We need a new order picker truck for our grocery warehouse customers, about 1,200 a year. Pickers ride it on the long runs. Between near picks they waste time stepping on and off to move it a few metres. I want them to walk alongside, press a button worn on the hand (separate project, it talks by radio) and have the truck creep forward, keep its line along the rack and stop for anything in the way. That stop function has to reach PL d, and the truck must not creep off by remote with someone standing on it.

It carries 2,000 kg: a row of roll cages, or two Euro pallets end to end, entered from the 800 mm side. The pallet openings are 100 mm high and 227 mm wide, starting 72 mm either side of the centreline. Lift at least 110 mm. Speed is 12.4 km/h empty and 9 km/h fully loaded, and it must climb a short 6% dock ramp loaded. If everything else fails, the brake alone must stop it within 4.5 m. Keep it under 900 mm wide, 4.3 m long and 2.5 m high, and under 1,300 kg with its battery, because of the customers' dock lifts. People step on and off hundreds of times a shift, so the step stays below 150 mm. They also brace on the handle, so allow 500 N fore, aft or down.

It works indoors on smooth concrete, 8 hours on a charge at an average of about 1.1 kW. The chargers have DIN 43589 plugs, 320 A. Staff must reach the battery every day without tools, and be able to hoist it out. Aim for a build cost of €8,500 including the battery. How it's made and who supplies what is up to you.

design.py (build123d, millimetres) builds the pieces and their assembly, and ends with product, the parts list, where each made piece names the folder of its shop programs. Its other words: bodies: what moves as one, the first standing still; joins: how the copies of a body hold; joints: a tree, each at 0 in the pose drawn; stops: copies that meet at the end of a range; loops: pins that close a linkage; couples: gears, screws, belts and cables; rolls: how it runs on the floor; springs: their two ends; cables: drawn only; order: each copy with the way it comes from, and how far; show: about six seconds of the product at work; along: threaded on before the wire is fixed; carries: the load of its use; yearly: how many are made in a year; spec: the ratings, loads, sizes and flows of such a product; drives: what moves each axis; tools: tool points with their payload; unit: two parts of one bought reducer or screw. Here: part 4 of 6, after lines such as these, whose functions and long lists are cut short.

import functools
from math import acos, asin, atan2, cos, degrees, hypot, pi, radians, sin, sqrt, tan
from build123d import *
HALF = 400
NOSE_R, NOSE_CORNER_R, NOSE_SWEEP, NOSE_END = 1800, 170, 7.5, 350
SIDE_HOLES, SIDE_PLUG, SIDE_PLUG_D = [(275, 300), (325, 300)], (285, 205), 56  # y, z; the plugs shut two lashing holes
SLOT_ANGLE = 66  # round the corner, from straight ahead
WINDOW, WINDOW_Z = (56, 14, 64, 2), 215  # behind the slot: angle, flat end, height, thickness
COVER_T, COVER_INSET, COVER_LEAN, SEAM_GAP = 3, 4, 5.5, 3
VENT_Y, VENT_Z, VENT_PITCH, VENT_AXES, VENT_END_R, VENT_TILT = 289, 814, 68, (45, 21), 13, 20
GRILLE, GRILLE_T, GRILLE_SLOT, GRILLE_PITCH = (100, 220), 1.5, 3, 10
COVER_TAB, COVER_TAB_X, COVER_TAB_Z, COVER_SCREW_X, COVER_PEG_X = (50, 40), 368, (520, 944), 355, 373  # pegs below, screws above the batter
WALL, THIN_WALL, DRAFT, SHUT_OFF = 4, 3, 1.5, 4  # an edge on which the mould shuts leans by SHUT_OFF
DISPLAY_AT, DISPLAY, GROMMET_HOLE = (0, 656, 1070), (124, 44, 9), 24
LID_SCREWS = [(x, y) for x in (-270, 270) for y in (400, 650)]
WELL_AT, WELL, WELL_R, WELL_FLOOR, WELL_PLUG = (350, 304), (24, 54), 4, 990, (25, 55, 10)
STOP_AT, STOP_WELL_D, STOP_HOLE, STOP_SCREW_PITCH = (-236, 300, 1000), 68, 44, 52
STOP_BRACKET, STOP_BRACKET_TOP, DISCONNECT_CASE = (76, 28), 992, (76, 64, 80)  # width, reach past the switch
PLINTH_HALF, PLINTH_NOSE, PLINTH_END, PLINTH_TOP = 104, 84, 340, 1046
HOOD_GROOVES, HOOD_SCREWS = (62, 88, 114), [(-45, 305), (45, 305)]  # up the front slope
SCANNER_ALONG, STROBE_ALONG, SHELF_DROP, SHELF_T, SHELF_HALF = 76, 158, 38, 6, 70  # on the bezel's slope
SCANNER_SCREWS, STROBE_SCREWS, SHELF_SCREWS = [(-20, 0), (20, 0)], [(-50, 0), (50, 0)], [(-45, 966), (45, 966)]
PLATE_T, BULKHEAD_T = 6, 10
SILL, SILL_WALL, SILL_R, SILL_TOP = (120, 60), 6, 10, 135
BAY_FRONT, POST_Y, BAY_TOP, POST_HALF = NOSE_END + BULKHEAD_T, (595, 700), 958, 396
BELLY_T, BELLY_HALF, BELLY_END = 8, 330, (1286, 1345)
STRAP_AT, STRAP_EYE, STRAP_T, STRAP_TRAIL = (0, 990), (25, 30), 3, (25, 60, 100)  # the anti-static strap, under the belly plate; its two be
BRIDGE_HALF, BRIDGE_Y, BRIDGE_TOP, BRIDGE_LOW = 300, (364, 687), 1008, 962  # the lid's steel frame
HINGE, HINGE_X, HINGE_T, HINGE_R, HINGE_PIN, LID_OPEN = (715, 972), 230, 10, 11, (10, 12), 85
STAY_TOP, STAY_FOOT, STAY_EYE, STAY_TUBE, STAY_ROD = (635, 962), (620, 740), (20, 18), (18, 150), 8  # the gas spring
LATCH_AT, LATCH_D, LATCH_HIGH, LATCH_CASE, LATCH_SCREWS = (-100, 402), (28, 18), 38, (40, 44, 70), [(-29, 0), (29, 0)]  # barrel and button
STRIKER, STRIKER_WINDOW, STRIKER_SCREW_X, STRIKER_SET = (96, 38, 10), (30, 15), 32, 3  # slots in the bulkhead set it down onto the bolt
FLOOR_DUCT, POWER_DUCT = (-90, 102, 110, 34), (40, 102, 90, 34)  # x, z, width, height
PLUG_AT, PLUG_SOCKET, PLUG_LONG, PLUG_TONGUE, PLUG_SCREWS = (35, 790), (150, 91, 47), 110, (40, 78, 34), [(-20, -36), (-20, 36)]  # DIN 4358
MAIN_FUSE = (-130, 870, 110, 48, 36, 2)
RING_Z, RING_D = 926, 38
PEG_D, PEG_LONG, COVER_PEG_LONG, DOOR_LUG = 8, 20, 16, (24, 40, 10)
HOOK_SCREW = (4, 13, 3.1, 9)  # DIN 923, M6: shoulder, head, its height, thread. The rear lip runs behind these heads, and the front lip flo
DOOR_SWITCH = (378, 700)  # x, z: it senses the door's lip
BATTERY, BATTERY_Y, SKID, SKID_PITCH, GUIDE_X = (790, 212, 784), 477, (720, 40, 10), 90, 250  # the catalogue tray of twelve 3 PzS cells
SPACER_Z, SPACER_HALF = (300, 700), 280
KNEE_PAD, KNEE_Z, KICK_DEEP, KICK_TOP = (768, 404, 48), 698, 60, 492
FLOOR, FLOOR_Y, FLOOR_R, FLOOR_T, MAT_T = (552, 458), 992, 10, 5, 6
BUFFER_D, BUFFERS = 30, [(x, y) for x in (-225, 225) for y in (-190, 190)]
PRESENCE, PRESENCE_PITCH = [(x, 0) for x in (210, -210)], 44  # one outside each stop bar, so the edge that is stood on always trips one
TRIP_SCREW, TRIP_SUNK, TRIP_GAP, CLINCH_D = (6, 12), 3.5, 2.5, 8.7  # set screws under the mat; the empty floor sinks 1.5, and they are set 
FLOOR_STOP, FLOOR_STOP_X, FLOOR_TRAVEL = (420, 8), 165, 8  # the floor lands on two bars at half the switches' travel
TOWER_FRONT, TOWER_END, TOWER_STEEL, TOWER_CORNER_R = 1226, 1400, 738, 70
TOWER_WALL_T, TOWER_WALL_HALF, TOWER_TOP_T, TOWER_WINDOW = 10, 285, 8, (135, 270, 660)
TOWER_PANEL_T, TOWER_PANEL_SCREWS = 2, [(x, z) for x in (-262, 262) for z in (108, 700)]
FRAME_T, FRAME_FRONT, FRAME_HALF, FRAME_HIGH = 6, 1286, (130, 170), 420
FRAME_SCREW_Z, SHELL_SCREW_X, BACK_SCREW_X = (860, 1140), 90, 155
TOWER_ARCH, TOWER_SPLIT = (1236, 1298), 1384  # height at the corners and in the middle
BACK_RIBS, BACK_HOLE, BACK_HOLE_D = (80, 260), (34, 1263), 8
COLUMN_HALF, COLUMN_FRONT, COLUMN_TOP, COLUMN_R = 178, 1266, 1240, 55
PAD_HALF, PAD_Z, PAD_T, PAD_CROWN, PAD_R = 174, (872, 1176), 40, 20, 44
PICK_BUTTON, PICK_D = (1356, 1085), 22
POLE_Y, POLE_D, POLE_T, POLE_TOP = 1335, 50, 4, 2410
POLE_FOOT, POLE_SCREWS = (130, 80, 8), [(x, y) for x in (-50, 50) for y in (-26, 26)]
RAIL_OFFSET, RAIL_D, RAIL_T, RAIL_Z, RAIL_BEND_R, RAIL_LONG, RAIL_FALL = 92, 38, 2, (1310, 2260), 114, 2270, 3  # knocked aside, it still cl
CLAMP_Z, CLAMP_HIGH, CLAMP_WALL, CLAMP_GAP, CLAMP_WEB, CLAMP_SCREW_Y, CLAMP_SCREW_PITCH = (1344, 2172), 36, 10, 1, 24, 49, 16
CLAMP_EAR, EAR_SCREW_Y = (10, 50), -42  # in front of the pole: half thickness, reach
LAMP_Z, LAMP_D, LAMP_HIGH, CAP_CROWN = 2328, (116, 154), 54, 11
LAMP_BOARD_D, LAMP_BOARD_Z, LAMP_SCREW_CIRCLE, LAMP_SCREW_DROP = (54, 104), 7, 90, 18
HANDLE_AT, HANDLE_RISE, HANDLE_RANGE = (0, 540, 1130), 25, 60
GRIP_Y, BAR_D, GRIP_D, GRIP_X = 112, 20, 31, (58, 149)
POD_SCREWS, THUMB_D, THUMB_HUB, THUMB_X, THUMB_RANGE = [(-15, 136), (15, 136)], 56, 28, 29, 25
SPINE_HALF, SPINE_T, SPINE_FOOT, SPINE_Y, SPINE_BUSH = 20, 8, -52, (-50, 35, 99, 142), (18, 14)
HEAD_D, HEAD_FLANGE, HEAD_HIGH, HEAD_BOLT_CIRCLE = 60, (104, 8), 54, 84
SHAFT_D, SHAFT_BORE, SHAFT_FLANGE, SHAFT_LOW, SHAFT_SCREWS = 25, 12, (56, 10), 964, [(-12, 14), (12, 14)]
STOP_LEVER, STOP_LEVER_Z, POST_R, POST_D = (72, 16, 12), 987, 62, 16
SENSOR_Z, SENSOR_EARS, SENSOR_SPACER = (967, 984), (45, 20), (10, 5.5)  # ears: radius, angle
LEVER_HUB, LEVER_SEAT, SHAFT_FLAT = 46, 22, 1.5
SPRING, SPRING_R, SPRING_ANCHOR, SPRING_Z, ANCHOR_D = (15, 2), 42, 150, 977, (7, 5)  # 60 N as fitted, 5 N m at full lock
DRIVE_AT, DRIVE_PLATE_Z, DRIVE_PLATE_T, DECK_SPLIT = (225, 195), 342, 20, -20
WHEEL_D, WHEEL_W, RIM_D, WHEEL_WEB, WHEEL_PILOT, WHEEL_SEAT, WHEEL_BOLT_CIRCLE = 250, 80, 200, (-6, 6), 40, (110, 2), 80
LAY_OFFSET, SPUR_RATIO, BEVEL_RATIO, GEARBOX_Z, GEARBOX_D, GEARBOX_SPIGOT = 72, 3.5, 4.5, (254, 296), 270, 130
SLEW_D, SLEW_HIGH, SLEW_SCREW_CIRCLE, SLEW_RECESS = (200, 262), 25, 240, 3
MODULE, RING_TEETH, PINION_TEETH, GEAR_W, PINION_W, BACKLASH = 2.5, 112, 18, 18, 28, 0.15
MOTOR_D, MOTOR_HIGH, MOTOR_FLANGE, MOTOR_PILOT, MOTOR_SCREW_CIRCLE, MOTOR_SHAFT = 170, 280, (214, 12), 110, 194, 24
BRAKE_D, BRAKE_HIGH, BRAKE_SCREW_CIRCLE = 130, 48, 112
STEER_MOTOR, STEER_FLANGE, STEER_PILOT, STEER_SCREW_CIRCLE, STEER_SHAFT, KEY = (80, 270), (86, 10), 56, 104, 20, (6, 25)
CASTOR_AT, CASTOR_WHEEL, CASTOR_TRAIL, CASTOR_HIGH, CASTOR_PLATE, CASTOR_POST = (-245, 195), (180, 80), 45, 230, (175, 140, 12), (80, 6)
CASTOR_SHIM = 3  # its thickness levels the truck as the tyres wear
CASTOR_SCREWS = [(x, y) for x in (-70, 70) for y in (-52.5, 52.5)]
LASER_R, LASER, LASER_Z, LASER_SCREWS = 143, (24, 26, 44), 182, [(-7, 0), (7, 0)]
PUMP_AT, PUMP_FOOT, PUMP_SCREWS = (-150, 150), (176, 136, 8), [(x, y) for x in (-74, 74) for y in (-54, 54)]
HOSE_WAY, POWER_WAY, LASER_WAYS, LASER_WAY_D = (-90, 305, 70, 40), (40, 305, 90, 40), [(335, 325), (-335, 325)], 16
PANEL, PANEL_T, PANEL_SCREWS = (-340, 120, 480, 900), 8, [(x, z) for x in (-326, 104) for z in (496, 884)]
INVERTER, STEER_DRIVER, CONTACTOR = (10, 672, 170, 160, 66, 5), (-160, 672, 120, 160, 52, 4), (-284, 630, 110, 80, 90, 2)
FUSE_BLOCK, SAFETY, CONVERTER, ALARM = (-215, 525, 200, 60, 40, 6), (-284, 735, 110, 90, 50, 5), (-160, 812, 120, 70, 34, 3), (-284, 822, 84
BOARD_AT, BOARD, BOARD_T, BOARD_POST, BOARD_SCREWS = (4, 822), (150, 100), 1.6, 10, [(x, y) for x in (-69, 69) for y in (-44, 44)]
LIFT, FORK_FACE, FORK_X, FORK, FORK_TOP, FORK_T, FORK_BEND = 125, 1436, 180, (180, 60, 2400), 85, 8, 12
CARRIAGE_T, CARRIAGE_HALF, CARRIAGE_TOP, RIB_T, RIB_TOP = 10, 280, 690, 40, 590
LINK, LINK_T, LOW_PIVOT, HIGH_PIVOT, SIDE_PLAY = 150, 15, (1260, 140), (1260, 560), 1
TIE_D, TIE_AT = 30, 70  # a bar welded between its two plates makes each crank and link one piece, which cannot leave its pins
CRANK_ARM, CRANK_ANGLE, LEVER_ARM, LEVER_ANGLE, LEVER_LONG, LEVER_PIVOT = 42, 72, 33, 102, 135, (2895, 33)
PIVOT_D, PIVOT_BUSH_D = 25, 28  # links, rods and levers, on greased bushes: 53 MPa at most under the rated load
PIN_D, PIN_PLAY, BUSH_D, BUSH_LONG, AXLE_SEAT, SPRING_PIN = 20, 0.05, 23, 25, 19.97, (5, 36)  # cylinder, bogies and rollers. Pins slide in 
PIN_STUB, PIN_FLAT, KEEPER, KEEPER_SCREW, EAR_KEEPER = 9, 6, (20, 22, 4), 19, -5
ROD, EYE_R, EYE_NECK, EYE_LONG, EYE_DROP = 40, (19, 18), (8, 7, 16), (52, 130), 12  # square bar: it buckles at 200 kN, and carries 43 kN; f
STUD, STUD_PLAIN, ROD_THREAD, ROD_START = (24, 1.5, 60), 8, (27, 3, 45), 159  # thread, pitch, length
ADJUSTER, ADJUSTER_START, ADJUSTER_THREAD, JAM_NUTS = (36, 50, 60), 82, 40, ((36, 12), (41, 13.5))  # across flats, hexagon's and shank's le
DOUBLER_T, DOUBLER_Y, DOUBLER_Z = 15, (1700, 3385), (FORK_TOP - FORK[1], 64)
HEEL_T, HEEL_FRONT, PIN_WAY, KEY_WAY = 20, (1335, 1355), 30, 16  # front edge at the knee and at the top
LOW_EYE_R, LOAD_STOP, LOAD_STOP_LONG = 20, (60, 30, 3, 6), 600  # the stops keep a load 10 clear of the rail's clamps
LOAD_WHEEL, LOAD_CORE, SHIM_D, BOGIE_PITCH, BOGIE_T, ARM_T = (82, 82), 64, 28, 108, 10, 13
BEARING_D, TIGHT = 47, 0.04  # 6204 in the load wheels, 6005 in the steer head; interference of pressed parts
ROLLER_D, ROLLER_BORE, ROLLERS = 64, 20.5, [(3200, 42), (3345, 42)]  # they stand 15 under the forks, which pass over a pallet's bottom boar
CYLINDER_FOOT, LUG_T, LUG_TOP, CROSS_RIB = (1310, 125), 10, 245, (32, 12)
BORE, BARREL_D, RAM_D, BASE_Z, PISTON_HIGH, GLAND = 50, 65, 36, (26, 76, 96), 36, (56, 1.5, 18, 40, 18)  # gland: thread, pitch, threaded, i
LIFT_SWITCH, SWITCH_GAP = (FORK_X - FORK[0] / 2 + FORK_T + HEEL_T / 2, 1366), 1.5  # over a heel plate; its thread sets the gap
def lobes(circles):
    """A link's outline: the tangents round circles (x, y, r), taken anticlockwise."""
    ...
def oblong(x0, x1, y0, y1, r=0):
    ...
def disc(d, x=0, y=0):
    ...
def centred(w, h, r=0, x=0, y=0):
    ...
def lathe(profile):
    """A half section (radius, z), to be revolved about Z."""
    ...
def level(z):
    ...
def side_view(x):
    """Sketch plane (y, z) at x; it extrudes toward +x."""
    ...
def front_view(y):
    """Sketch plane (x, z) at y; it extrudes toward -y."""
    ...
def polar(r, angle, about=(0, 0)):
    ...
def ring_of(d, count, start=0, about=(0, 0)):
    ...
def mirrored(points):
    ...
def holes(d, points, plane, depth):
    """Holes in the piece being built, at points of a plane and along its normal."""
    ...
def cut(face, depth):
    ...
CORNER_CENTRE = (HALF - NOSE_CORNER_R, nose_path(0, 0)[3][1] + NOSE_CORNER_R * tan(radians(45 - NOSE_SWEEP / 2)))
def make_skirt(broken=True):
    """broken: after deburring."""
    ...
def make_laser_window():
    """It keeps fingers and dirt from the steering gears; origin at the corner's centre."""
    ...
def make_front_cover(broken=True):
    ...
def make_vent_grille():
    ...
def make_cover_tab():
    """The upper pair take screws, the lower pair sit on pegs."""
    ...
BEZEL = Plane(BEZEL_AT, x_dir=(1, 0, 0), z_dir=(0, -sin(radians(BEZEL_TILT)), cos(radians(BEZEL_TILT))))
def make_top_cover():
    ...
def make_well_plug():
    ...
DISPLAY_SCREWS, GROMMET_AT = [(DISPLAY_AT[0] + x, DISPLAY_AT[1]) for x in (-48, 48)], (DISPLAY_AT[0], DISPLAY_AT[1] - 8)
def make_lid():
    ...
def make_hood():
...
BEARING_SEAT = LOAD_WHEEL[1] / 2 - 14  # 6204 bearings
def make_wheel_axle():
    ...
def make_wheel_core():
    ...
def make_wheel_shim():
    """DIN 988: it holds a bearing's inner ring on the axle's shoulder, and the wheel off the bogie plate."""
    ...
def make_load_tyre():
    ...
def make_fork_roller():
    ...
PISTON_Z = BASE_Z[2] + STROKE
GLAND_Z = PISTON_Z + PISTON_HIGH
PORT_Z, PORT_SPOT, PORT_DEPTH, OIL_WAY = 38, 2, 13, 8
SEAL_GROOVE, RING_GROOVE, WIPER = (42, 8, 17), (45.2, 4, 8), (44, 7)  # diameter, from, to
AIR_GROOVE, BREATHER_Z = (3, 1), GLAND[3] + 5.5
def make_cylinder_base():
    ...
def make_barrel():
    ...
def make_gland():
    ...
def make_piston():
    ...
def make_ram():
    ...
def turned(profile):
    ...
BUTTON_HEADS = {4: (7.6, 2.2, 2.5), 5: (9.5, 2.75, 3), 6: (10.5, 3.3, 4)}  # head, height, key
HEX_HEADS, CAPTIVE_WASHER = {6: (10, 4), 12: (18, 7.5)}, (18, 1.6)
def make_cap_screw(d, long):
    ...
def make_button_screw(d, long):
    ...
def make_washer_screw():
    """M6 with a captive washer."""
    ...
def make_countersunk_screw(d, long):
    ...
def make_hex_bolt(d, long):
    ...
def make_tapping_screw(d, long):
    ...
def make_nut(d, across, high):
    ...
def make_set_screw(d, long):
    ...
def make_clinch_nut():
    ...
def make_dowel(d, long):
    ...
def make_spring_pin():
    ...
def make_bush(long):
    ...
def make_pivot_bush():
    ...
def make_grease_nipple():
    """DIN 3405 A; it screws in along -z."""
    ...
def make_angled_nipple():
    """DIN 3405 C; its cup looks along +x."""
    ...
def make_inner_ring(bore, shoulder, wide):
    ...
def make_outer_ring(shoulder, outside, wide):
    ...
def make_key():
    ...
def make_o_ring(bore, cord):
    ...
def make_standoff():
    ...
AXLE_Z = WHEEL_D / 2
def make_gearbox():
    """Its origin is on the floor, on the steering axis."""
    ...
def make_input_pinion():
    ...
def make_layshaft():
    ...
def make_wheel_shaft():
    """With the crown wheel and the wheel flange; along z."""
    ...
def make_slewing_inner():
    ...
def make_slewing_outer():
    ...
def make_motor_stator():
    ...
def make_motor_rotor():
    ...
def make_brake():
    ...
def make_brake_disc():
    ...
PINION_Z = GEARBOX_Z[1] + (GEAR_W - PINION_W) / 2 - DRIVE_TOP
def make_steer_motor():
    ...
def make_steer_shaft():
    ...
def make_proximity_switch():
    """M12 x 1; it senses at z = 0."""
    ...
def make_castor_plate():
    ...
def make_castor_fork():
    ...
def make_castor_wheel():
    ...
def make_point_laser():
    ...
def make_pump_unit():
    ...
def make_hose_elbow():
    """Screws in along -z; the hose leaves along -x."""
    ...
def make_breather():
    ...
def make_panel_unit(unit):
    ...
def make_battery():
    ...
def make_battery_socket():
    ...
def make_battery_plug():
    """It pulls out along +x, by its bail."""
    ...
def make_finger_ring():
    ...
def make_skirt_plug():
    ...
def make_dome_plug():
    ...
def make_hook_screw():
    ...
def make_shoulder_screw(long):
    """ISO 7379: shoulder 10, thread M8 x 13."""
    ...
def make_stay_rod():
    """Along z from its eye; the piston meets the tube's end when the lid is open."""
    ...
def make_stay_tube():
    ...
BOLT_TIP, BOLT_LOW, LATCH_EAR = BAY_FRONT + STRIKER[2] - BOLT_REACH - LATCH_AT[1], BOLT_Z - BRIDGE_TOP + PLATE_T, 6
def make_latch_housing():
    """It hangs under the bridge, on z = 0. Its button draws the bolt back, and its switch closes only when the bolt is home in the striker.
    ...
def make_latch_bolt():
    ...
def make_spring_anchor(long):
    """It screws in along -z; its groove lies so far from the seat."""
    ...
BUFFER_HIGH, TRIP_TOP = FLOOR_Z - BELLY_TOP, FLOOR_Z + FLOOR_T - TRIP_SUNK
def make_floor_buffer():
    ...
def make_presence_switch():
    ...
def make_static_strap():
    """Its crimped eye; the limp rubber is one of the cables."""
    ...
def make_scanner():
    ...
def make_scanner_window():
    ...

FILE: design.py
def make_strobe():
    with BuildPart() as strobe:
        extrude(centred(150, 84, 22), amount=SHELF_DROP)
        holes(5, STROBE_SCREWS, Plane.XY, 10)
    return strobe.part


def make_strobe_lens():
    with BuildPart() as lens:
        extrude(level(SHELF_DROP) * centred(150, 84, 22), amount=42)
        fillet(lens.faces().sort_by(Axis.Z)[-1].edges(), 16)
    return lens.part


STOP_STEM = STOP_AT[2] + 12 - (STOP_BRACKET_TOP - PLATE_T)


def make_disconnect():
    """Its panel face is z = 0."""
    with BuildPart() as switch:
        extrude(centred(*DISCONNECT_CASE[:2], 5), amount=-DISCONNECT_CASE[2])
        revolve(lathe([(0, 0), (8, 0), (8, 14), (5, 14), (5, STOP_STEM), (4, STOP_STEM), (4, STOP_STEM + 10), (0, STOP_STEM + 10)]))
        holes(5, ring_of(STOP_SCREW_PITCH, 2), Plane.XY, -10)
    return switch.part


def make_stop_knob():
    return turned([(4, 0), (10, 0), (12, 6), (20, 8), (20, 17, 5), (0, 19), (0, 11), (4, 11)])


def make_display():
    with BuildPart() as display:
        extrude(centred(*DISPLAY[:2], 5), amount=DISPLAY[2])
        holes(4, moved(DISPLAY_SCREWS, (-DISPLAY_AT[0], -DISPLAY_AT[1])), Plane.XY, 7)
    return display.part


def make_pick_button():
    return turned([(0, -30), (PICK_D / 2, -30), (PICK_D / 2, 0), (17, 0), (16, 3), (12, 3), (12, 4.5), (0, 5)])


def make_thumb_wheel():
    r, wide = THUMB_D / 2, GRIP_X[0] - THUMB_X - 0.5
    with BuildPart() as wheel:
        revolve(lathe([(0, 0), (r, 0), (r, wide * 0.6), (r - 9, wide), (0, wide)]))
        extrude(lobes([(0, -r - 2, 6), (0, r + 2, 6)]), amount=wide * 0.6)
        holes(THUMB_HUB + 0.1, [(0, 0)], Plane.XY, wide)
        holes(THUMB_HUB + 5, [(0, 0)], level(7.9), 4.2)
    return wheel.part


def make_thumb_hub():
    bore, r, wide = BAR_D / 2 + 0.05, THUMB_HUB / 2, GRIP_X[0] - THUMB_X
    return turned([(bore, 0), (r, 0), (r, 8), (r + 2, 8), (r + 2, 12), (r, 12), (r, wide), (bore, wide)])


def make_angle_sensor():
    with BuildPart() as case:
        extrude([disc(60), *(lobes([(0, 0, 14), (*p, 8)]) for p in SENSOR_SCREWS)], amount=SENSOR_Z[1] - SENSOR_Z[0])
        holes(34.1, [(0, 0)], Plane.XY, 20)
        holes(5.5, SENSOR_SCREWS, Plane.XY, 20)
    return case.part

def make_sensor_rotor():
    with BuildPart() as rotor:
        extrude(disc(34), amount=SENSOR_Z[1] - SENSOR_Z[0])
        cut(disc(SHAFT_D - TIGHT) & oblong(-SHAFT_D, SHAFT_D, -SHAFT_D, SHAFT_D / 2 - SHAFT_FLAT + 0.1), 20)
    return rotor.part


def make_rail_plug():
    spigot = RAIL_D / 2 - RAIL_T + 0.5
    return turned([(0, -20), (spigot - 1, -20), (spigot, -17), (spigot, 0), (RAIL_D / 2, 0), (RAIL_D / 2, 5, 4), (0, 5)])


def make_stop_plug():
    wide, high, wall, r = LOAD_STOP
    with BuildPart() as plug:
        extrude(centred(wide, high, r), amount=3)
        extrude(centred(wide - 2 * wall + 0.6, high - 2 * wall + 0.6, r - wall), amount=-15)
    return plug.part


def make_radio_receiver():
    """Its socket goes over the pole, down to the lamp's cap."""
    r, bore, low = RECEIVER_D / 2, POLE_D / 2 + 0.2, LAMP_Z + LAMP_HIGH + CAP_CROWN - POLE_TOP
    with BuildPart() as receiver:
        revolve(lathe([(0, 1), (bore, 1), (bore, low), (r, low), (r, 60, 12), (0, 60)]))
        holes(4.5, [(0, RECEIVER_SCREW_Z - POLE_TOP)], front_view(r), r)
    return receiver.part


def make_grommet(d, t):
    """For a hole d in plate t thick; its flange lies on z = 0."""
    r = d / 2
    return turned([(4, -t - 2), (r - 1, -t - 2), (r + 1, -t), (r, -t), (r, 0), (r + 3, 0), (r + 3, 2, 1), (4, 2)])


def make_duct_liner(way, t):
    """The same for an oblong duct."""
    wide, high = way[2:]
    with BuildPart() as liner:
        for by, z, thick in ((3, 0, 2), (0, -t, t), (1, -t - 2, 2)):
            extrude(level(z) * duct(0, 0, wide + 2 * by, high + 2 * by), amount=thick)
        cut(level(2) * duct(0, 0, wide - 4, high - 4), -t - 4)
    return liner.part


# ======== Places
UP, DOWN, FORE, AFT, RIGHT, LEFT = (0, 0, 1), (0, 0, -1), (0, -1, 0), (0, 1, 0), (1, 0, 0), (-1, 0, 0)
SIDES = (1, -1)
FLIP, ALONG_Y = Rot(180, 0, 0), Rot(-90, 0, 0)


def seat(point, way):
    return Plane(point, z_dir=way).location


def across(x, y=0, z=0):
    """For a piece drawn in side view, or along its own axis: its z points to +x."""
    return side_view(x).location * Pos(y, z)


def facing(y, x=0, z=0):
    """For a piece drawn in front view: its z points to -y."""
    return front_view(y).location * Pos(x, z)


def pinned(x, at, grip, side, angle):
    """A pin's place, with its keeper on that side and at that angle."""
    return Plane((x + side * grip / 2, *at), x_dir=(0, *polar(1, angle)), z_dir=(-side, 0, 0)).location


def either_side(inside, t):
    return inside, -inside - t


FORKS, DRIVE, HANDLE, CASTOR, HEAD = Pos(0, 0, LIFT), Pos(*DRIVE_AT), Pos(*HANDLE_AT), Pos(*CASTOR_AT, CASTOR_HIGH), Pos(*HANDLE_AT[:2])
MOTOR, STEER, AXLE = Pos(*DRIVE_AT, DRIVE_TOP), Pos(*STEER_AT, DRIVE_TOP), DRIVE * across(0, 0, AXLE_Z)
PINION = STEER * Rot(0, 0, 180 / PINION_TEETH)
CYLINDER = Pos(0, *CYLINDER_FOOT) * Rot(heading(CYLINDER_FOOT, raised(CYLINDER_EYE)) - 90, 0, 0)
ON_PANEL, LAMP = facing(NOSE_END - PANEL_T), Pos(0, POLE_Y, LAMP_Z)
RAIL_AT = (0, POLE_Y + RAIL_OFFSET, RAIL_Z[0])
RAIL_KNEE = (RAIL_AT[1] + RAIL_BEND_R, RAIL_Z[1])
RAIL_END = polar(RAIL_LONG, -RAIL_FALL, polar(RAIL_BEND_R, 90 - RAIL_FALL, RAIL_KNEE))
FORK_XS = [s * FORK_X for s in SIDES]
LASERS = [Pos(s * CORNER_CENTRE[0], CORNER_CENTRE[1], LASER_Z) * Rot(0, 0, s * (SLOT_ANGLE - 180)) * Pos(0, LASER_R) for s in SIDES]
DOORS = [Plane((s * HALF, DOOR_MIDDLE, SILL_TOP), x_dir=(0, -s, 0), z_dir=(-s, 0, 0)).location for s in SIDES]
RINGS = [seat((s * HALF, DOOR_MIDDLE, RING_Z), (s, 0, 0)) for s in SIDES]
DOOR_SWITCHES = [seat((x, BAY_FRONT, z), FORE) for x, z in mirrored([DOOR_SWITCH])]
COVER_TABS = [facing(NOSE_END, s * COVER_TAB_X, z) * Rot(0, 0, 90 - 90 * s) for z in COVER_TAB_Z for s in SIDES]
ON_WEB, LATCH, STOP = facing(WEB_Y), Pos(*LATCH_AT, BRIDGE_TOP - PLATE_T), Pos(*STOP_AT[:2], STOP_BRACKET_TOP - PLATE_T)
STAY_X, STAY_SCREW = 1 + STAY_EYE[1] / 2 - HINGE_X, STAY_EYE[1] + 2
STAY = Pos(STAY_X, *STAY_FOOT) * Rot(heading(STAY_FOOT, STAY_TOP) - 90, 0, 0)
ON_POD = HANDLE * POD_TOP.location
STRAP = Pos(*STRAP_AT, BELLY_TOP - BELLY_T - STRAP_T)
PICK_X = HALF - 5 + (PICK_BUTTON[0] - TOWER_FRONT - 2) / 60
PICKS = [seat((s * PICK_X, *PICK_BUTTON), (s, -1 / 60, 0)) for s in SIDES]
RODS = [Pos(x, *ROD_FRONT) * Rot(ROD_SLOPE, 0, 0) for x in FORK_XS]
LEVERS = [Pos(x, *raised(LEVER_PIVOT)) * Rot(LEVER_RAISED, 0, 0) for x in FORK_XS]
LOAD_WHEELS = [(x, BOGIE_AT[0] + s * BOGIE_PITCH / 2, BOGIE_AT[1]) for x in FORK_XS for s in (-1, 1)]
LOAD_BEARINGS = [across(x + d, y, z) for x, y, z in LOAD_WHEELS for d in either_side(BEARING_SEAT, 14)]
HEAD_BEARINGS = [HEAD * Pos(0, 0, BRIDGE_TOP + z) for z in (0, HEAD_HIGH - 12)]
LINK_PIVOTS = [LOW_PIVOT, raised(LOW_EYE), ROD_FRONT, HIGH_PIVOT, raised(HIGH_EYE), ROD_REAR]
LINK_KEEPERS = [(-1, SWING), (1, SWING + 180), (1, SWING + CRANK_KEEPER), (-1, SWING), (1, SWING + 180), (1, LEVER_RAISED + EAR_KEEPER)]  # on the outer or the inner side; angle
PIN_PLACES = [*(pinned(s * FORK_X, at, LINK_GRIP, s * side, angle) for s in SIDES for at, (side, angle) in zip(LINK_PIVOTS, LINK_KEEPERS)),
              pinned(0, CYLINDER_FOOT, CYLINDER_GRIP, 1, 180), pinned(0, raised(CYLINDER_EYE), CYLINDER_GRIP, 1, 90),
              *(pinned(s * FORK_X, raised(at), 2 * FORK_INSIDE, s, 180) for s in SIDES for at, _ in FORK_PINS)]
PIN_KINDS = 4 * ["Link", "Link", "Rod"] + 2 * ["Cylinder"] + 2 * ["Lever", "Fork", "Fork"]
PINS = {kind: [at for at, its in zip(PIN_PLACES, PIN_KINDS) if its == kind] for kind in PIN_KINDS}
BOGIE_PINS = [pinned(x, BOGIE_AT, BOGIE_GRIP, 1, LEVER_RAISED) for x in FORK_XS]
KEEPERS = [at * FLIP * Pos(0 if kind in ("Cylinder", "Fork") else (PIVOT_D - PIN_D) / 2, 0) for at, kind in zip(PIN_PLACES, PIN_KINDS)]
NIPPLES = {"Link": [at * Pos(0, 0, LINK_WAYS[0][0]) * FLIP for at in PINS["Link"]],
           "Rod": [Plane((at * Pos(0, 0, ROD_WAYS[0][0])).position, x_dir=cup, z_dir=Plane(at).z_dir).location  # the front one is greased from below, the rear one through the fork's window
                   for at, cup in zip(PINS["Rod"], 2 * [DOWN, (0, *polar(1, 90 + LEVER_RAISED - LEVER_LOWERED))])],
           "Lever": [at * end for at in PINS["Lever"] for end in (Pos(0, 0, LEVER_WAYS[0][0]) * FLIP, Pos(0, 0, LEVER_WAYS[1][0]))]}
ON_SCANNER, ON_STROBE = SHELF.location * Pos(0, SCANNER_ALONG), SHELF.location * Pos(0, STROBE_ALONG)
THUMBS = [HANDLE * Plane((s * THUMB_X, GRIP_Y, GRIP_Z), x_dir=AFT, z_dir=(s, 0, 0)).location for s in SIDES]
PLUG = ON_WEB * Pos(*PLUG_AT)

if __name__ == "__main__":
    def many(piece, places):
        return [place * piece for place in places]

    def at_each(frame, points, z=0, flip=False):
        return [frame * Pos(*p, z) * (FLIP if flip else Location()) for p in points]

    here = Location()
    assembly = Compound(children=[
        here * make_skirt(),  # Skirt-1
        facing(BAY_FRONT) * make_front_bulkhead(),  # Front bulkhead-1
        *many(make_sill(), [Pos(s * (HALF - SILL[0] / 2), BAY_FRONT, SILL_TOP - SILL[1] / 2) * Rot(-90, 0, 180) for s in SIDES]),  # Sill
        *many(make_sill_cap(), [facing(TOWER_END, s * (HALF - SILL[0] / 2), SILL_TOP - SILL[1] / 2) for s in SIDES]),  # Sill cap
        Pos(0, 0, BELLY_TOP - BELLY_T) * make_belly_plate(),  # Belly plate-1
        Pos(0, POST_Y[1], SILL_TOP) * make_rear_bulkhead(),  # Rear bulkhead-1
        Pos(0, SPACER_Y, SPACER_Z[0]) * Rot(0, 0, 180) * make_battery_spacer(),  # Battery spacer-1
        Pos(0, POST_Y[1] + KICK_DEEP, SILL_TOP) * make_kick_panel(),  # Kick panel-1
        *many(make_battery_skid(), [*(Pos(0, BATTERY_Y + s * SKID_PITCH / 2, SILL_TOP) for s in SIDES), *(facing(BAY_FRONT + SKID[2], s * GUIDE_X, BRIDGE_LOW - SKID[0] / 2) * Rot(0, 0, 90) for s in SIDES)]),  # Battery skid
        *many(make_hinge_lug(), [across(x) for x in either_side(HINGE_X + HINGE_T + 1, HINGE_T)]),  # Hinge lug
        across(-HINGE_X - HINGE_T) * make_stay_lug(),  # Stay lug-1
        *many(make_door_lug(), [facing(DOOR_LUG_Y + DOOR_LUG[2], x, z) * Rot(0, 0, 0 if x > 0 else 180) for x, z in HOOKS]),  # Door lug
        STOP * make_disconnect_bracket(),  # Disconnect bracket-1
        *many(make_floor_stop(), [across(x, FLOOR_Y, BELLY_TOP) for x in either_side(FLOOR_STOP_X, FLOOR_STOP[1])]),  # Floor stop
        *many(make_cover_lug(), at_each(here, mirrored([WELL_AT]), WELL_FLOOR - WALL - PLATE_T)),  # Cover lug
        Pos(0, 0, DRIVE_PLATE_Z) * make_drive_plate(),  # Drive plate-1
        Pos(0, 0, DRIVE_PLATE_Z) * make_castor_deck(),  # Castor deck-1
        CASTOR * Pos(0, 0, CASTOR_SHIM + CASTOR_PLATE[2]) * make_castor_post(),  # Castor post-1
        CASTOR * Pos(0, 0, CASTOR_SHIM) * make_castor_foot(),  # Castor foot-1
        *many(make_laser_lug(), [at * Pos(0, 0, -PLATE_T) for at in LASERS]),  # Laser lug
        facing(TOWER_INSIDE) * make_tower_wall(),  # Tower wall-1
        *many(make_pillar(), [Pos(0, 0, (SILL_TOP + TOWER_STEEL - TOWER_TOP_T) / 2) * Rot(0, turn, 0) for turn in (0, 180)]),  # Pillar
        Pos(0, 0, TOWER_STEEL - TOWER_TOP_T) * make_tower_top(),  # Tower top-1
        here * make_tower_frame(),  # Tower frame-1
        *many(make_chassis_rib(), [across(x - RIB_T / 2) for x in FORK_XS]),  # Chassis rib
        *many(make_cylinder_lug(), [across(x) for x in either_side(CYLINDER_GRIP / 2 - LUG_T, LUG_T)]),  # Cylinder lug
        Pos(0, TOWER_INSIDE, LUG_TOP) * make_cross_rib(),  # Cross rib-1
        # forks
        FORKS * facing(FORK_FACE) * make_carriage(),  # Carriage-1
        *many(make_carriage_rib(), [FORKS * across(x - RIB_T / 2) for x in FORK_XS]),  # Carriage rib
        *many(make_load_stop(), [FORKS * Pos(x, FORK_FACE + LOAD_STOP[1] / 2, FORK_TOP) for x in FORK_XS]),  # Load stop
        *many(make_stop_plug(), [FORKS * Pos(x, FORK_FACE + LOAD_STOP[1] / 2, FORK_TOP + LOAD_STOP_LONG) for x in FORK_XS]),  # Load stop plug
        *many(make_ram_lug(), [FORKS * across(x) for x in either_side(CYLINDER_GRIP / 2 - LUG_T, LUG_T)]),  # Ram lug
        *many(make_heel_plate(), [FORKS * across(x + d) for x in FORK_XS for d in either_side(FORK_INSIDE - HEEL_T, HEEL_T)]),  # Heel plate
        *many(make_fork(), [FORKS * Pos(x, 0) for x in FORK_XS]),  # Fork
        *many(make_fork_tip(), [FORKS * Pos(x, FORK_END, FORK_TOP) * Rot(0, 180, 0) for x in FORK_XS]),  # Fork tip
        *many(make_doubler(), [FORKS * across(x + d) for x in FORK_XS for d in either_side(FORK_INSIDE - DOUBLER_T, DOUBLER_T)]),  # Doubler
        *many(make_fork_roller(), [across(x, *raised(at)) for x in FORK_XS for at in ROLLERS]),  # Fork roller
        # lift linkage
        *many(make_crank_plate(), [across(x + d, *LOW_PIVOT) * Rot(0, 0, SWING) for x in FORK_XS for d in either_side(LINK_INSIDE, LINK_T)]),  # Crank plate
        *many(make_link_plate(), [across(x + d, *HIGH_PIVOT) * Rot(0, 0, SWING) for x in FORK_XS for d in either_side(LINK_INSIDE, LINK_T)]),  # Link plate
        *many(make_link_tie(), [across(x - LINK_INSIDE, *polar(TIE_AT, SWING, at)) for x in FORK_XS for at in (LOW_PIVOT, HIGH_PIVOT)]),  # Link tie
        *many(make_front_eye(), [rod * across(-RIB_T / 2) for rod in RODS]),  # Front eye
        *many(make_rod_stud(), [rod * Pos(0, EYE_LONG[0]) * ALONG_Y for rod in RODS]),  # Rod stud
        *many(make_nut(STUD[0], *JAM_NUTS[0]), [rod * Pos(0, ADJUSTER_START - JAM_NUTS[0][1]) * ALONG_Y for rod in RODS]),  # Stud nut
        *many(make_rod_adjuster(), [rod * Pos(0, ADJUSTER_START) * ALONG_Y for rod in RODS]),  # Rod adjuster
        *many(make_nut(ROD_THREAD[0], *JAM_NUTS[1]), [rod * Pos(0, ROD_SEAT - JAM_NUTS[1][1]) * ALONG_Y for rod in RODS]),  # Jam nut
        *many(make_push_rod(), [rod * Pos(0, ROD_SEAT) * ALONG_Y for rod in RODS]),  # Push rod
        *many(make_rear_eye(), [rod * across(-RIB_T / 2, ROD_SPAN, EYE_DROP) for rod in RODS]),  # Rear eye
        *many(make_wheel_lever(), LEVERS),  # Wheel lever
        *many(make_pivot_bush(), [across(x - RIB_T / 2, *at) for x in FORK_XS for at in LINK_PIVOTS]),  # Link bush
        *many(make_pivot_bush(), [lever * across(x) for lever in LEVERS for x in either_side(HUB_HALF - RIB_T, RIB_T)]),  # Lever bush
        *many(make_bush(BUSH_LONG), [across(-BUSH_LONG / 2, *at) for at in (CYLINDER_FOOT, raised(CYLINDER_EYE))]),  # Cylinder bush
        *many(make_bush(BOGIE_T), [across(x + d, *BOGIE_AT) for x in FORK_XS for d in either_side(BOGIE_INSIDE, BOGIE_T)]),  # Bogie bush
        *many(make_link_pin(), PINS["Link"]),  # Link pin
        *many(make_rod_pin(), PINS["Rod"]),  # Rod pin
        *many(make_lever_pin(), PINS["Lever"]),  # Lever pin
        *many(make_cylinder_pin(), PINS["Cylinder"]),  # Cylinder pin
        *many(make_fork_pin(), PINS["Fork"]),  # Fork pin
        *many(make_grease_nipple(), NIPPLES["Link"]),  # Link nipple
        *many(make_angled_nipple(), NIPPLES["Rod"]),  # Rod nipple
        *many(make_grease_nipple(), NIPPLES["Lever"]),  # Lever nipple
        *many(make_bogie_pin(), BOGIE_PINS),  # Bogie pin
        *many(make_keeper(), KEEPERS),  # Keeper
        *many(make_button_screw(6, 12), [at * Pos(KEEPER_SCREW, 0, KEEPER[2]) for at in KEEPERS]),  # Keeper screw
        *many(make_spring_pin(), [lever * Pos(*SPRING_PIN_AT, -SPRING_PIN[1] / 2) for lever in LEVERS]),  # Spring pin
        *many(make_bogie_plate(), [across(x + d, *BOGIE_AT) for x in FORK_XS for d in either_side(BOGIE_INSIDE, BOGIE_T)]),  # Bogie plate
        *many(make_wheel_axle(), [across(*at) for at in LOAD_WHEELS]),  # Wheel axle
        *many(make_wheel_core(), [across(*at) for at in LOAD_WHEELS]),  # Wheel core
        *many(make_load_tyre(), [across(*at) for at in LOAD_WHEELS]),  # Load tyre
        *many(make_inner_ring(PIN_D, 28.6, 14), LOAD_BEARINGS),  # Wheel bearing inner
        *many(make_outer_ring(28.6, BEARING_D, 14), LOAD_BEARINGS),  # Wheel bearing outer
        *many(make_wheel_shim(), [across(x + d, y, z) for x, y, z in LOAD_WHEELS for d in either_side(LOAD_WHEEL[1] / 2, SIDE_PLAY)]),  # Wheel shim
        # cylinder
        CYLINDER * make_cylinder_base(),  # Cylinder base-1
        CYLINDER * Pos(0, 0, BASE_Z[1]) * make_barrel(),  # Cylinder barrel-1
        CYLINDER * Pos(0, 0, GLAND_Z) * make_gland(),  # Cylinder gland-1
        CYLINDER * Pos(0, 0, GLAND_Z + sum(RING_GROOVE[1:]) / 2) * make_o_ring(45, 3),  # Gland O-ring-1
        CYLINDER * Pos(0, 0, GLAND_Z + GLAND[3] + GLAND[4] - WIPER[1]) * sleeve(WIPER[0] + 0.3, RAM_D - 0.7, WIPER[1]),  # Wiper-1
        CYLINDER * facing(PORT_SPOT - BARREL_D / 2, 0, PORT_Z) * make_hose_elbow(),  # Hose elbow-1
        CYLINDER * seat((BARREL_D / 2, 0, GLAND_Z + BREATHER_Z), RIGHT) * make_breather(),  # Breather-1
        CYLINDER * Pos(0, 0, PISTON_Z) * make_piston(),  # Piston-1
        CYLINDER * Pos(0, 0, PISTON_Z + SEAL_GROOVE[1] + 0.5) * sleeve(BORE + 1, SEAL_GROOVE[0], 8),  # Piston seal-1
        CYLINDER * Pos(0, 0, GLAND_Z) * make_ram(),  # Ram-1
        Pos(*PUMP_AT, DRIVE_TOP) * make_pump_unit(),  # Pump unit-1
        *many(make_cap_screw(8, 25), at_each(Pos(*PUMP_AT), PUMP_SCREWS, DRIVE_TOP + PUMP_FOOT[2])),  # Pump screw
        Pos(*LIFT_SWITCH, RIB_TOP + LIFT + SWITCH_GAP) * make_proximity_switch(),  # Lift switch-1
        # drive and steer unit
        DRIVE * make_gearbox(),  # Gearbox housing-1
        DRIVE * make_input_pinion(),  # Gearbox input pinion-1
        DRIVE * Pos(-LAY_OFFSET, 0) * make_layshaft(),  # Gearbox layshaft-1
        AXLE * make_wheel_shaft(),  # Gearbox wheel shaft-1
        AXLE * make_wheel_hub(),  # Wheel hub-1
        AXLE * Pos(0, 0, -WHEEL_W / 2) * make_tyre_band(),  # Tyre band-1
        AXLE * make_drive_tyre(),  # Drive tyre-1
        *many(make_hex_bolt(12, 25), at_each(AXLE, ring_of(WHEEL_BOLT_CIRCLE, 5), WHEEL_WEB[1])),  # Wheel bolt
        DRIVE * Pos(0, 0, GEARBOX_Z[1]) * make_ring_gear(),  # Ring gear-1
        DRIVE * Pos(0, 0, GEARBOX_Z[1] + GEAR_W) * make_home_cam(),  # Home cam-1
        DRIVE * Pos(0, 0, CAM_TOP) * make_slewing_inner(),  # Slewing bearing inner-1
        DRIVE * Pos(0, 0, DRIVE_PLATE_Z + SLEW_RECESS - SLEW_HIGH) * make_slewing_outer(),  # Slewing bearing outer-1
        *many(make_cap_screw(10, 50), at_each(DRIVE, GEARBOX_SCREWS, CAM_TOP + SLEW_HIGH - 11)),  # Gearbox screw
        *many(make_cap_screw(10, 40), at_each(MOTOR, ring_of(SLEW_SCREW_CIRCLE, 8, 22.5))),  # Slewing screw
        MOTOR * make_motor_stator(),  # Traction motor stator-1
        MOTOR * make_motor_rotor(),  # Traction motor rotor-1
        *many(make_cap_screw(8, 25), at_each(MOTOR, ring_of(MOTOR_SCREW_CIRCLE, 4, 45), MOTOR_FLANGE[1])),  # Motor screw
        MOTOR * Pos(0, 0, MOTOR_HIGH) * make_brake(),  # Brake-1
        MOTOR * Pos(0, 0, MOTOR_HIGH) * make_brake_disc(),  # Brake disc-1
        *many(make_cap_screw(6, 60), at_each(MOTOR, ring_of(BRAKE_SCREW_CIRCLE, 3, 30), MOTOR_HIGH + BRAKE_HIGH)),  # Brake screw
        STEER * make_steer_motor(),  # Steer motor-1
        PINION * make_steer_shaft(),  # Steer motor shaft-1
        PINION * Pos(0, 0, PINION_Z + PINION_W / 2) * make_key(),  # Pinion key-1
        PINION * Pos(0, 0, PINION_Z) * make_steer_pinion(),  # Steer pinion-1
        PINION * Pos(0, 0, PINION_Z - 3) * sleeve(28, 6.6, 3),  # Pinion washer-1
        PINION * Pos(0, 0, PINION_Z - 3) * FLIP * make_cap_screw(6, 16),  # Pinion screw-1
        *many(make_cap_screw(6, 25), at_each(STEER, ring_of(STEER_SCREW_CIRCLE, 4, 45), STEER_FLANGE[1])),  # Steer motor screw
        Pos(*HOME_AT, CAM_TOP + SWITCH_GAP) * make_proximity_switch(),  # Home switch-1
        *many(make_nut(12, 17, 4), [Pos(*LIFT_SWITCH, TOWER_STEEL), Pos(*HOME_AT, DRIVE_TOP), *(at * Pos(0, 0, BULKHEAD_T) for at in DOOR_SWITCHES)]),  # Switch lock nut
        CASTOR * make_castor_shim(),  # Castor shim-1
        CASTOR * make_castor_plate(),  # Castor plate-1
        CASTOR * make_castor_fork(),  # Castor fork-1
        across(CASTOR_AT[0], CASTOR_AT[1] + CASTOR_TRAIL, CASTOR_WHEEL[0] / 2) * make_castor_wheel(),  # Castor wheel-1
        *many(make_cap_screw(12, 25), at_each(CASTOR, CASTOR_SCREWS, -10, True)),  # Castor screw
        # electrics
        facing(NOSE_END) * make_controller_panel(),  # Controller panel-1
        *many(make_cap_screw(8, 16), at_each(ON_PANEL, PANEL_SCREWS)),  # Panel screw
        ON_PANEL * Pos(*INVERTER[:2]) * make_panel_unit(INVERTER),  # Traction inverter-1
        ON_PANEL * Pos(*STEER_DRIVER[:2]) * make_panel_unit(STEER_DRIVER),  # Steer controller-1
        ON_PANEL * Pos(*CONTACTOR[:2]) * make_panel_unit(CONTACTOR),  # Main contactor-1
        ON_PANEL * Pos(*FUSE_BLOCK[:2]) * make_panel_unit(FUSE_BLOCK),  # Fuse block-1
        ON_PANEL * Pos(*SAFETY[:2]) * make_panel_unit(SAFETY),  # Safety controller-1
        ON_PANEL * Pos(*CONVERTER[:2]) * make_panel_unit(CONVERTER),  # Converter-1
        ON_PANEL * Pos(*ALARM[:2]) * make_panel_unit(ALARM),  # Travel alarm-1
        *many(make_cap_screw(5, 12), at_each(ON_PANEL, UNIT_SCREWS, 5)),  # Unit screw
        *many(make_standoff(), at_each(ON_PANEL, moved(BOARD_SCREWS, BOARD_AT))),  # Board standoff
        ON_PANEL * Pos(*BOARD_AT, BOARD_POST) * make_control_board(),  # Control board-1
        *many(make_cap_screw(3, 6), at_each(ON_PANEL, moved(BOARD_SCREWS, BOARD_AT), BOARD_POST + BOARD_T)),  # Board screw
        Pos(0, BATTERY_Y, SILL_TOP + SKID[2]) * make_battery(),  # Battery-1
        PLUG * make_battery_socket(),  # Battery socket-1
        *many(make_cap_screw(6, 40), at_each(PLUG, PLUG_SCREWS, PLUG_SOCKET[2] - 13)),  # Plug screw
        PLUG * make_battery_plug(),  # Battery plug-1
        ON_WEB * Pos(*MAIN_FUSE[:2]) * make_panel_unit(MAIN_FUSE),  # Main fuse-1

        *many(make_cap_screw(5, 10), at_each(ON_WEB, moved(corner_screws(MAIN_FUSE), MAIN_FUSE), 5)),  # Main fuse screw
        *many(make_point_laser(), LASERS),  # Point laser
        *many(make_laser_window(), [Pos(s * CORNER_CENTRE[0], CORNER_CENTRE[1], WINDOW_Z) * Rot(0, 90 - 90 * s, 0) for s in SIDES]),  # Laser window
        *many(make_skirt_plug(), [seat((s * HALF, *SIDE_PLUG), (s, 0, 0)) for s in SIDES]),  # Skirt plug
        *many(make_cap_screw(4, 12), [p for at in LASERS for p in at_each(at, LASER_SCREWS, -PLATE_T, True)]),  # Laser screw
        here * make_scanner_shelf(),  # Scanner shelf-1
        *many(make_countersunk_screw(6, 16), [seat((x, BAY_FRONT, z), AFT) for x, z in SHELF_SCREWS]),  # Shelf screw
        ON_SCANNER * make_scanner(),  # Laser scanner-1
        ON_SCANNER * make_scanner_window(),  # Scanner window-1
        ON_STROBE * make_strobe(),  # Strobe-1
        ON_STROBE * make_strobe_lens(),  # Strobe lens-1
        *many(make_cap_screw(5, 12), [*at_each(ON_SCANNER, SCANNER_SCREWS, -SHELF_T, True), *at_each(ON_STROBE, STROBE_SCREWS, -SHELF_T, True)]),  # Scanner screw
        *many(make_grommet(LASER_WAY_D, DRIVE_PLATE_T), at_each(here, LASER_WAYS, DRIVE_TOP)),  # Deck grommet
        *many(make_grommet(PICK_WAY_D, TOWER_TOP_T), at_each(here, PICK_WAYS, TOWER_STEEL)),  # Tower grommet
        *many(make_duct_liner(FLOOR_DUCT, BULKHEAD_T), [facing(y, *FLOOR_DUCT[:2]) for y in (NOSE_END, TOWER_FRONT)]),  # Floor duct liner
        facing(NOSE_END, *POWER_DUCT[:2]) * make_duct_liner(POWER_DUCT, BULKHEAD_T),  # Power duct liner-1
        Pos(*POWER_WAY[:2], DRIVE_TOP) * make_duct_liner(POWER_WAY, DRIVE_PLATE_T),  # Drive plate liner-1
        Pos(*HOSE_WAY[:2], DRIVE_TOP) * make_duct_liner(HOSE_WAY, DRIVE_PLATE_T),  # Deck liner-1
        Pos(*TOWER_WAY[:2], TOWER_STEEL) * make_duct_liner(TOWER_WAY, TOWER_TOP_T),  # Tower liner-1
        # covers
        here * make_front_cover(),  # Front cover-1
        *many(make_vent_grille(), [across(x, VENT_Y + 2, VENT_Z) for x in either_side(HALF - COVER_INSET - COVER_T - GRILLE_T, GRILLE_T)]),  # Vent grille
        *many(make_cover_tab(), COVER_TABS),  # Cover tab
        *many(make_dowel(PEG_D, COVER_PEG_LONG), [seat((s * COVER_PEG_X, BAY_FRONT, COVER_TAB_Z[0]), FORE) for s in SIDES]),  # Cover peg
        *many(make_hex_bolt(6, 16), [seat((s * COVER_SCREW_X, BAY_FRONT, COVER_TAB_Z[1]), AFT) for s in SIDES]),  # Cover screw
        here * make_top_cover(),  # Top cover-1
        *many(make_washer_screw(), at_each(here, mirrored([WELL_AT]), WELL_FLOOR)),  # Top screw
        *many(make_well_plug(), at_each(here, mirrored([WELL_AT]), WELL_FLOOR + CAPTIVE_WASHER[1] + BUTTON_HEADS[6][1])),  # Well plug
        BEZEL.location * make_bezel(),  # Bezel-1
        here * make_hood(),  # Hood-1
        *many(make_tapping_screw(4.2, 16), at_each(here, HOOD_SCREWS, PLINTH_TOP - WALL, True)),  # Hood screw
        STOP * make_disconnect(),  # Emergency disconnect-1
        STOP * Pos(0, 0, STOP_STEM) * make_stop_knob(),  # Emergency stop button-1
        *many(make_button_screw(5, 12), at_each(STOP, ring_of(STOP_SCREW_PITCH, 2), PLATE_T)),  # Disconnect screw
        # battery lid and doors
        here * make_bridge(),  # Bridge-1
        *many(make_hinge_cheek(), [across(x) for x in either_side(HINGE_X, HINGE_T)]),  # Hinge cheek
        *many(make_shoulder_screw(HINGE_PIN[1]), [seat((s * (HINGE_X - 1), *HINGE), (-s, 0, 0)) for s in SIDES]),  # Hinge screw
        STAY * make_stay_rod(),  # Gas spring rod-1
        STAY * make_stay_tube(),  # Gas spring tube-1
        *many(make_shoulder_screw(STAY_SCREW), [seat((STAY_SCREW - HINGE_X, *at), RIGHT) for at in (STAY_FOOT, STAY_TOP)]),  # Stay screw
        LATCH * make_latch_housing(),  # Latch housing-1
        LATCH * make_latch_bolt(),  # Latch bolt-1
        *many(make_cap_screw(6, 12), at_each(LATCH, LATCH_SCREWS, -LATCH_EAR, True)),  # Latch screw
        facing(BAY_FRONT + STRIKER[2], *STRIKER_AT) * make_striker(),  # Striker-1
        *many(make_cap_screw(8, 20), at_each(facing(NOSE_END, *STRIKER_AT), STRIKER_SCREWS)),  # Striker screw
        here * make_lid(),  # Battery lid-1
        *many(make_tapping_screw(4.2, 19), at_each(here, LID_SCREWS, BRIDGE_TOP - PLATE_T, True)),  # Lid screw
        Pos(*DISPLAY_AT) * make_display(),  # Display-1
        Pos(*GROMMET_AT, BRIDGE_TOP) * make_grommet(GROMMET_HOLE, PLATE_T),  # Grommet-1
        *many(make_cap_screw(4, 10), at_each(here, DISPLAY_SCREWS, DISPLAY_AT[2] - WALL, True)),  # Display screw
        *many(make_battery_door(), DOORS),  # Battery door
        *many(make_dowel(PEG_D, PEG_LONG), [seat((x, NOSE_END, z), AFT) for x, z in HOOKS]),  # Hook peg
        *many(make_hook_screw(), [seat((x, DOOR_LUG_Y - HOOK_SCREW[0], z), FORE) for x, z in HOOKS]),  # Hook screw
        *many(make_proximity_switch(), DOOR_SWITCHES),  # Door switch
        *many(make_finger_ring(), RINGS),  # Finger ring
        # platform and tower
        *many(make_floor_buffer(), at_each(Pos(0, FLOOR_Y), BUFFERS, BELLY_TOP)),  # Floor buffer
        *many(make_presence_switch(), at_each(Pos(0, FLOOR_Y), PRESENCE, BELLY_TOP)),  # Presence switch
        *many(make_cap_screw(5, 12), at_each(Pos(0, FLOOR_Y), PRESENCE_SCREWS, BELLY_TOP + 4)),  # Presence screw
        STRAP * make_static_strap(),  # Anti-static strap-1
        STRAP * FLIP * make_washer_screw(),  # Strap screw-1
        Pos(0, FLOOR_Y, FLOOR_Z) * make_floor_plate(),  # Floor plate-1
        *many(make_countersunk_screw(6, 16), at_each(Pos(0, FLOOR_Y), BUFFERS, FLOOR_Z + FLOOR_T)),  # Floor screw
        *many(make_clinch_nut(), at_each(Pos(0, FLOOR_Y), PRESENCE, FLOOR_Z, True)),  # Trip nut
        *many(make_set_screw(*TRIP_SCREW), at_each(Pos(0, FLOOR_Y), PRESENCE, TRIP_TOP)),  # Trip screw
        Pos(0, FLOOR_Y, FLOOR_Z + FLOOR_T) * make_floor_mat(),  # Floor mat-1
        Pos(0, POST_Y[1], KNEE_Z) * ALONG_Y * make_knee_pad(),  # Knee pad-1
        facing(TOWER_FRONT) * make_tower_panel(),  # Tower panel-1
        *many(make_button_screw(6, 10), at_each(facing(TOWER_FRONT), TOWER_PANEL_SCREWS, TOWER_PANEL_T)),  # Tower panel screw
        here * make_tower_shell(),  # Tower shell-1
        *many(make_tapping_screw(4.2, 16), [seat((x, FRAME_FRONT + FRAME_T, z), AFT) for x, z in mirrored([(SHELL_SCREW_X, z) for z in FRAME_SCREW_Z])]),  # Shell screw
        here * make_tower_back(),  # Tower back-1
        *many(make_dome_plug(), [seat((x, TOWER_SPLIT, z), FORE) for x, z in mirrored([BACK_HOLE])]),  # Dome plug
        *many(make_washer_screw(), [seat((x, TOWER_SPLIT + WALL, z), AFT) for x, z in mirrored([(BACK_SCREW_X, z) for z in FRAME_SCREW_Z])]),  # Back screw
        facing(COLUMN_FRONT, 0, sum(PAD_Z) / 2) * make_back_pad(),  # Back pad-1
        *many(make_pick_button(), PICKS),  # Pick button
        *many(make_nut(PICK_D, 27, 5), [at * Pos(0, 0, -WALL - 5) for at in PICKS]),  # Pick button nut
        # pole
        Pos(0, POLE_Y, TOWER_STEEL) * make_pole_foot(),  # Pole foot-1
        Pos(0, POLE_Y, POLE_LOW) * make_pole(),  # Pole-1
        *many(make_cap_screw(8, 16), at_each(Pos(0, POLE_Y), POLE_SCREWS, POLE_LOW)),  # Pole screw
        Pos(*RAIL_AT) * make_guide_rail(),  # Guide rail-1
        across(-COVER_T / 2, *RAIL_KNEE) * make_rail_gusset(),  # Rail gusset-1
        Pos(0, *RAIL_END) * Rot(-RAIL_BEND, 0, 0) * make_rail_plug(),  # Rail plug-1
        Pos(*RAIL_AT) * FLIP * make_rail_plug(),  # Rail foot plug-1
        *many(make_rail_clamp(), [Pos(0, POLE_Y, z) * Rot(0, turn, 0) for z in CLAMP_Z for turn in (0, 180)]),  # Rail clamp
        *many(make_cap_screw(8, 40), [seat((s * CLAMP_WEB, POLE_Y + CLAMP_SCREW_Y, z + s * CLAMP_SCREW_PITCH / 2), (s, 0, 0)) for z in CLAMP_Z for s in SIDES]),  # Clamp screw
        *many(make_cap_screw(6, 20), [seat((s * CLAMP_EAR[0], POLE_Y + EAR_SCREW_Y, z + s * CLAMP_SCREW_PITCH / 2), (s, 0, 0)) for z in CLAMP_Z for s in SIDES]),  # Ear screw
        LAMP * make_lamp_base(),  # Lamp base-1
        LAMP * seat((0, POLE_D / 2 + 3.45, -LAMP_SCREW_DROP), AFT) * make_button_screw(4, 8),  # Lamp screw-1
        LAMP * Pos(0, 0, LAMP_BOARD_Z) * make_lamp_board(),  # Lamp board-1
        *many(make_tapping_screw(2.9, 9.5), at_each(LAMP, ring_of(LAMP_SCREW_CIRCLE, 3, 30), LAMP_BOARD_Z + BOARD_T)),  # Lamp board screw
        LAMP * make_lamp_lens(),  # Lamp lens-1
        LAMP * Pos(0, 0, LAMP_HIGH) * make_lamp_cap(),  # Lamp cap-1
        Pos(0, POLE_Y, POLE_TOP) * make_radio_receiver(),  # Radio receiver-1
        seat((0, POLE_Y + RECEIVER_D / 2, RECEIVER_SCREW_Z), AFT) * make_button_screw(4, 8),  # Receiver screw-1
        # handle
        HEAD * Pos(0, 0, BRIDGE_TOP) * make_steer_head(),  # Steer head-1
        *many(make_cap_screw(6, 14), at_each(HEAD, ring_of(HEAD_BOLT_CIRCLE, 4, 45), BRIDGE_TOP + HEAD_FLANGE[1])),  # Head screw
        *many(make_inner_ring(SHAFT_D, 32, 12), HEAD_BEARINGS),  # Head bearing inner
        *many(make_outer_ring(32, BEARING_D, 12), HEAD_BEARINGS),  # Head bearing outer
        HEAD * Pos(0, 0, SHAFT_LOW) * make_handle_shaft(),  # Handle shaft-1
        HEAD * Pos(0, 0, STOP_LEVER_Z + STOP_LEVER[2]) * make_shaft_spacer(),  # Shaft spacer-1
        HEAD * Pos(0, 0, STOP_LEVER_Z) * make_stop_lever(),  # Stop lever-1
        HEAD * seat((0, LEVER_SEAT, LEVER_MIDDLE), AFT) * make_cap_screw(6, 16),  # Lever screw-1
        *many(make_stop_post(), at_each(HEAD, STOP_POSTS, SENSOR_Z[1])),  # Stop post
        *many(make_sensor_spacer(), at_each(HEAD, SENSOR_SCREWS, SENSOR_Z[1])),  # Sensor spacer
        HEAD * Pos(0, 0, SENSOR_Z[0]) * make_angle_sensor(),  # Handle sensor-1
        HEAD * Pos(0, 0, SENSOR_Z[0]) * make_sensor_rotor(),  # Handle sensor rotor-1
        *many(make_cap_screw(5, 40), at_each(HEAD, SENSOR_SCREWS, SENSOR_Z[0], True)),  # Sensor screw
        HEAD * Pos(0, -SPRING_R, STOP_LEVER_Z) * FLIP * make_spring_anchor(STOP_LEVER_Z - SPRING_Z),  # Lever anchor-1
        HEAD * Pos(0, -SPRING_ANCHOR, BRIDGE_TOP - PLATE_T) * FLIP * make_spring_anchor(BRIDGE_TOP - PLATE_T - SPRING_Z),  # Bridge anchor-1
        HEAD * seat((0, -SPRING_R - ANCHOR_D[0] / 2, SPRING_Z), FORE) * make_centring_spring(),  # Centring spring-1
        HANDLE * make_spine(),  # Handle spine-1
        HANDLE * Pos(0, 0, SPINE_FOOT) * sleeve(SPINE_BUSH[0] + 0.6, SPINE_BUSH[1], SPINE_T),  # Spine bush-1
        *many(make_cap_screw(6, 16), at_each(HANDLE, SHAFT_SCREWS, SPINE_FOOT + SPINE_T)),  # Spine screw
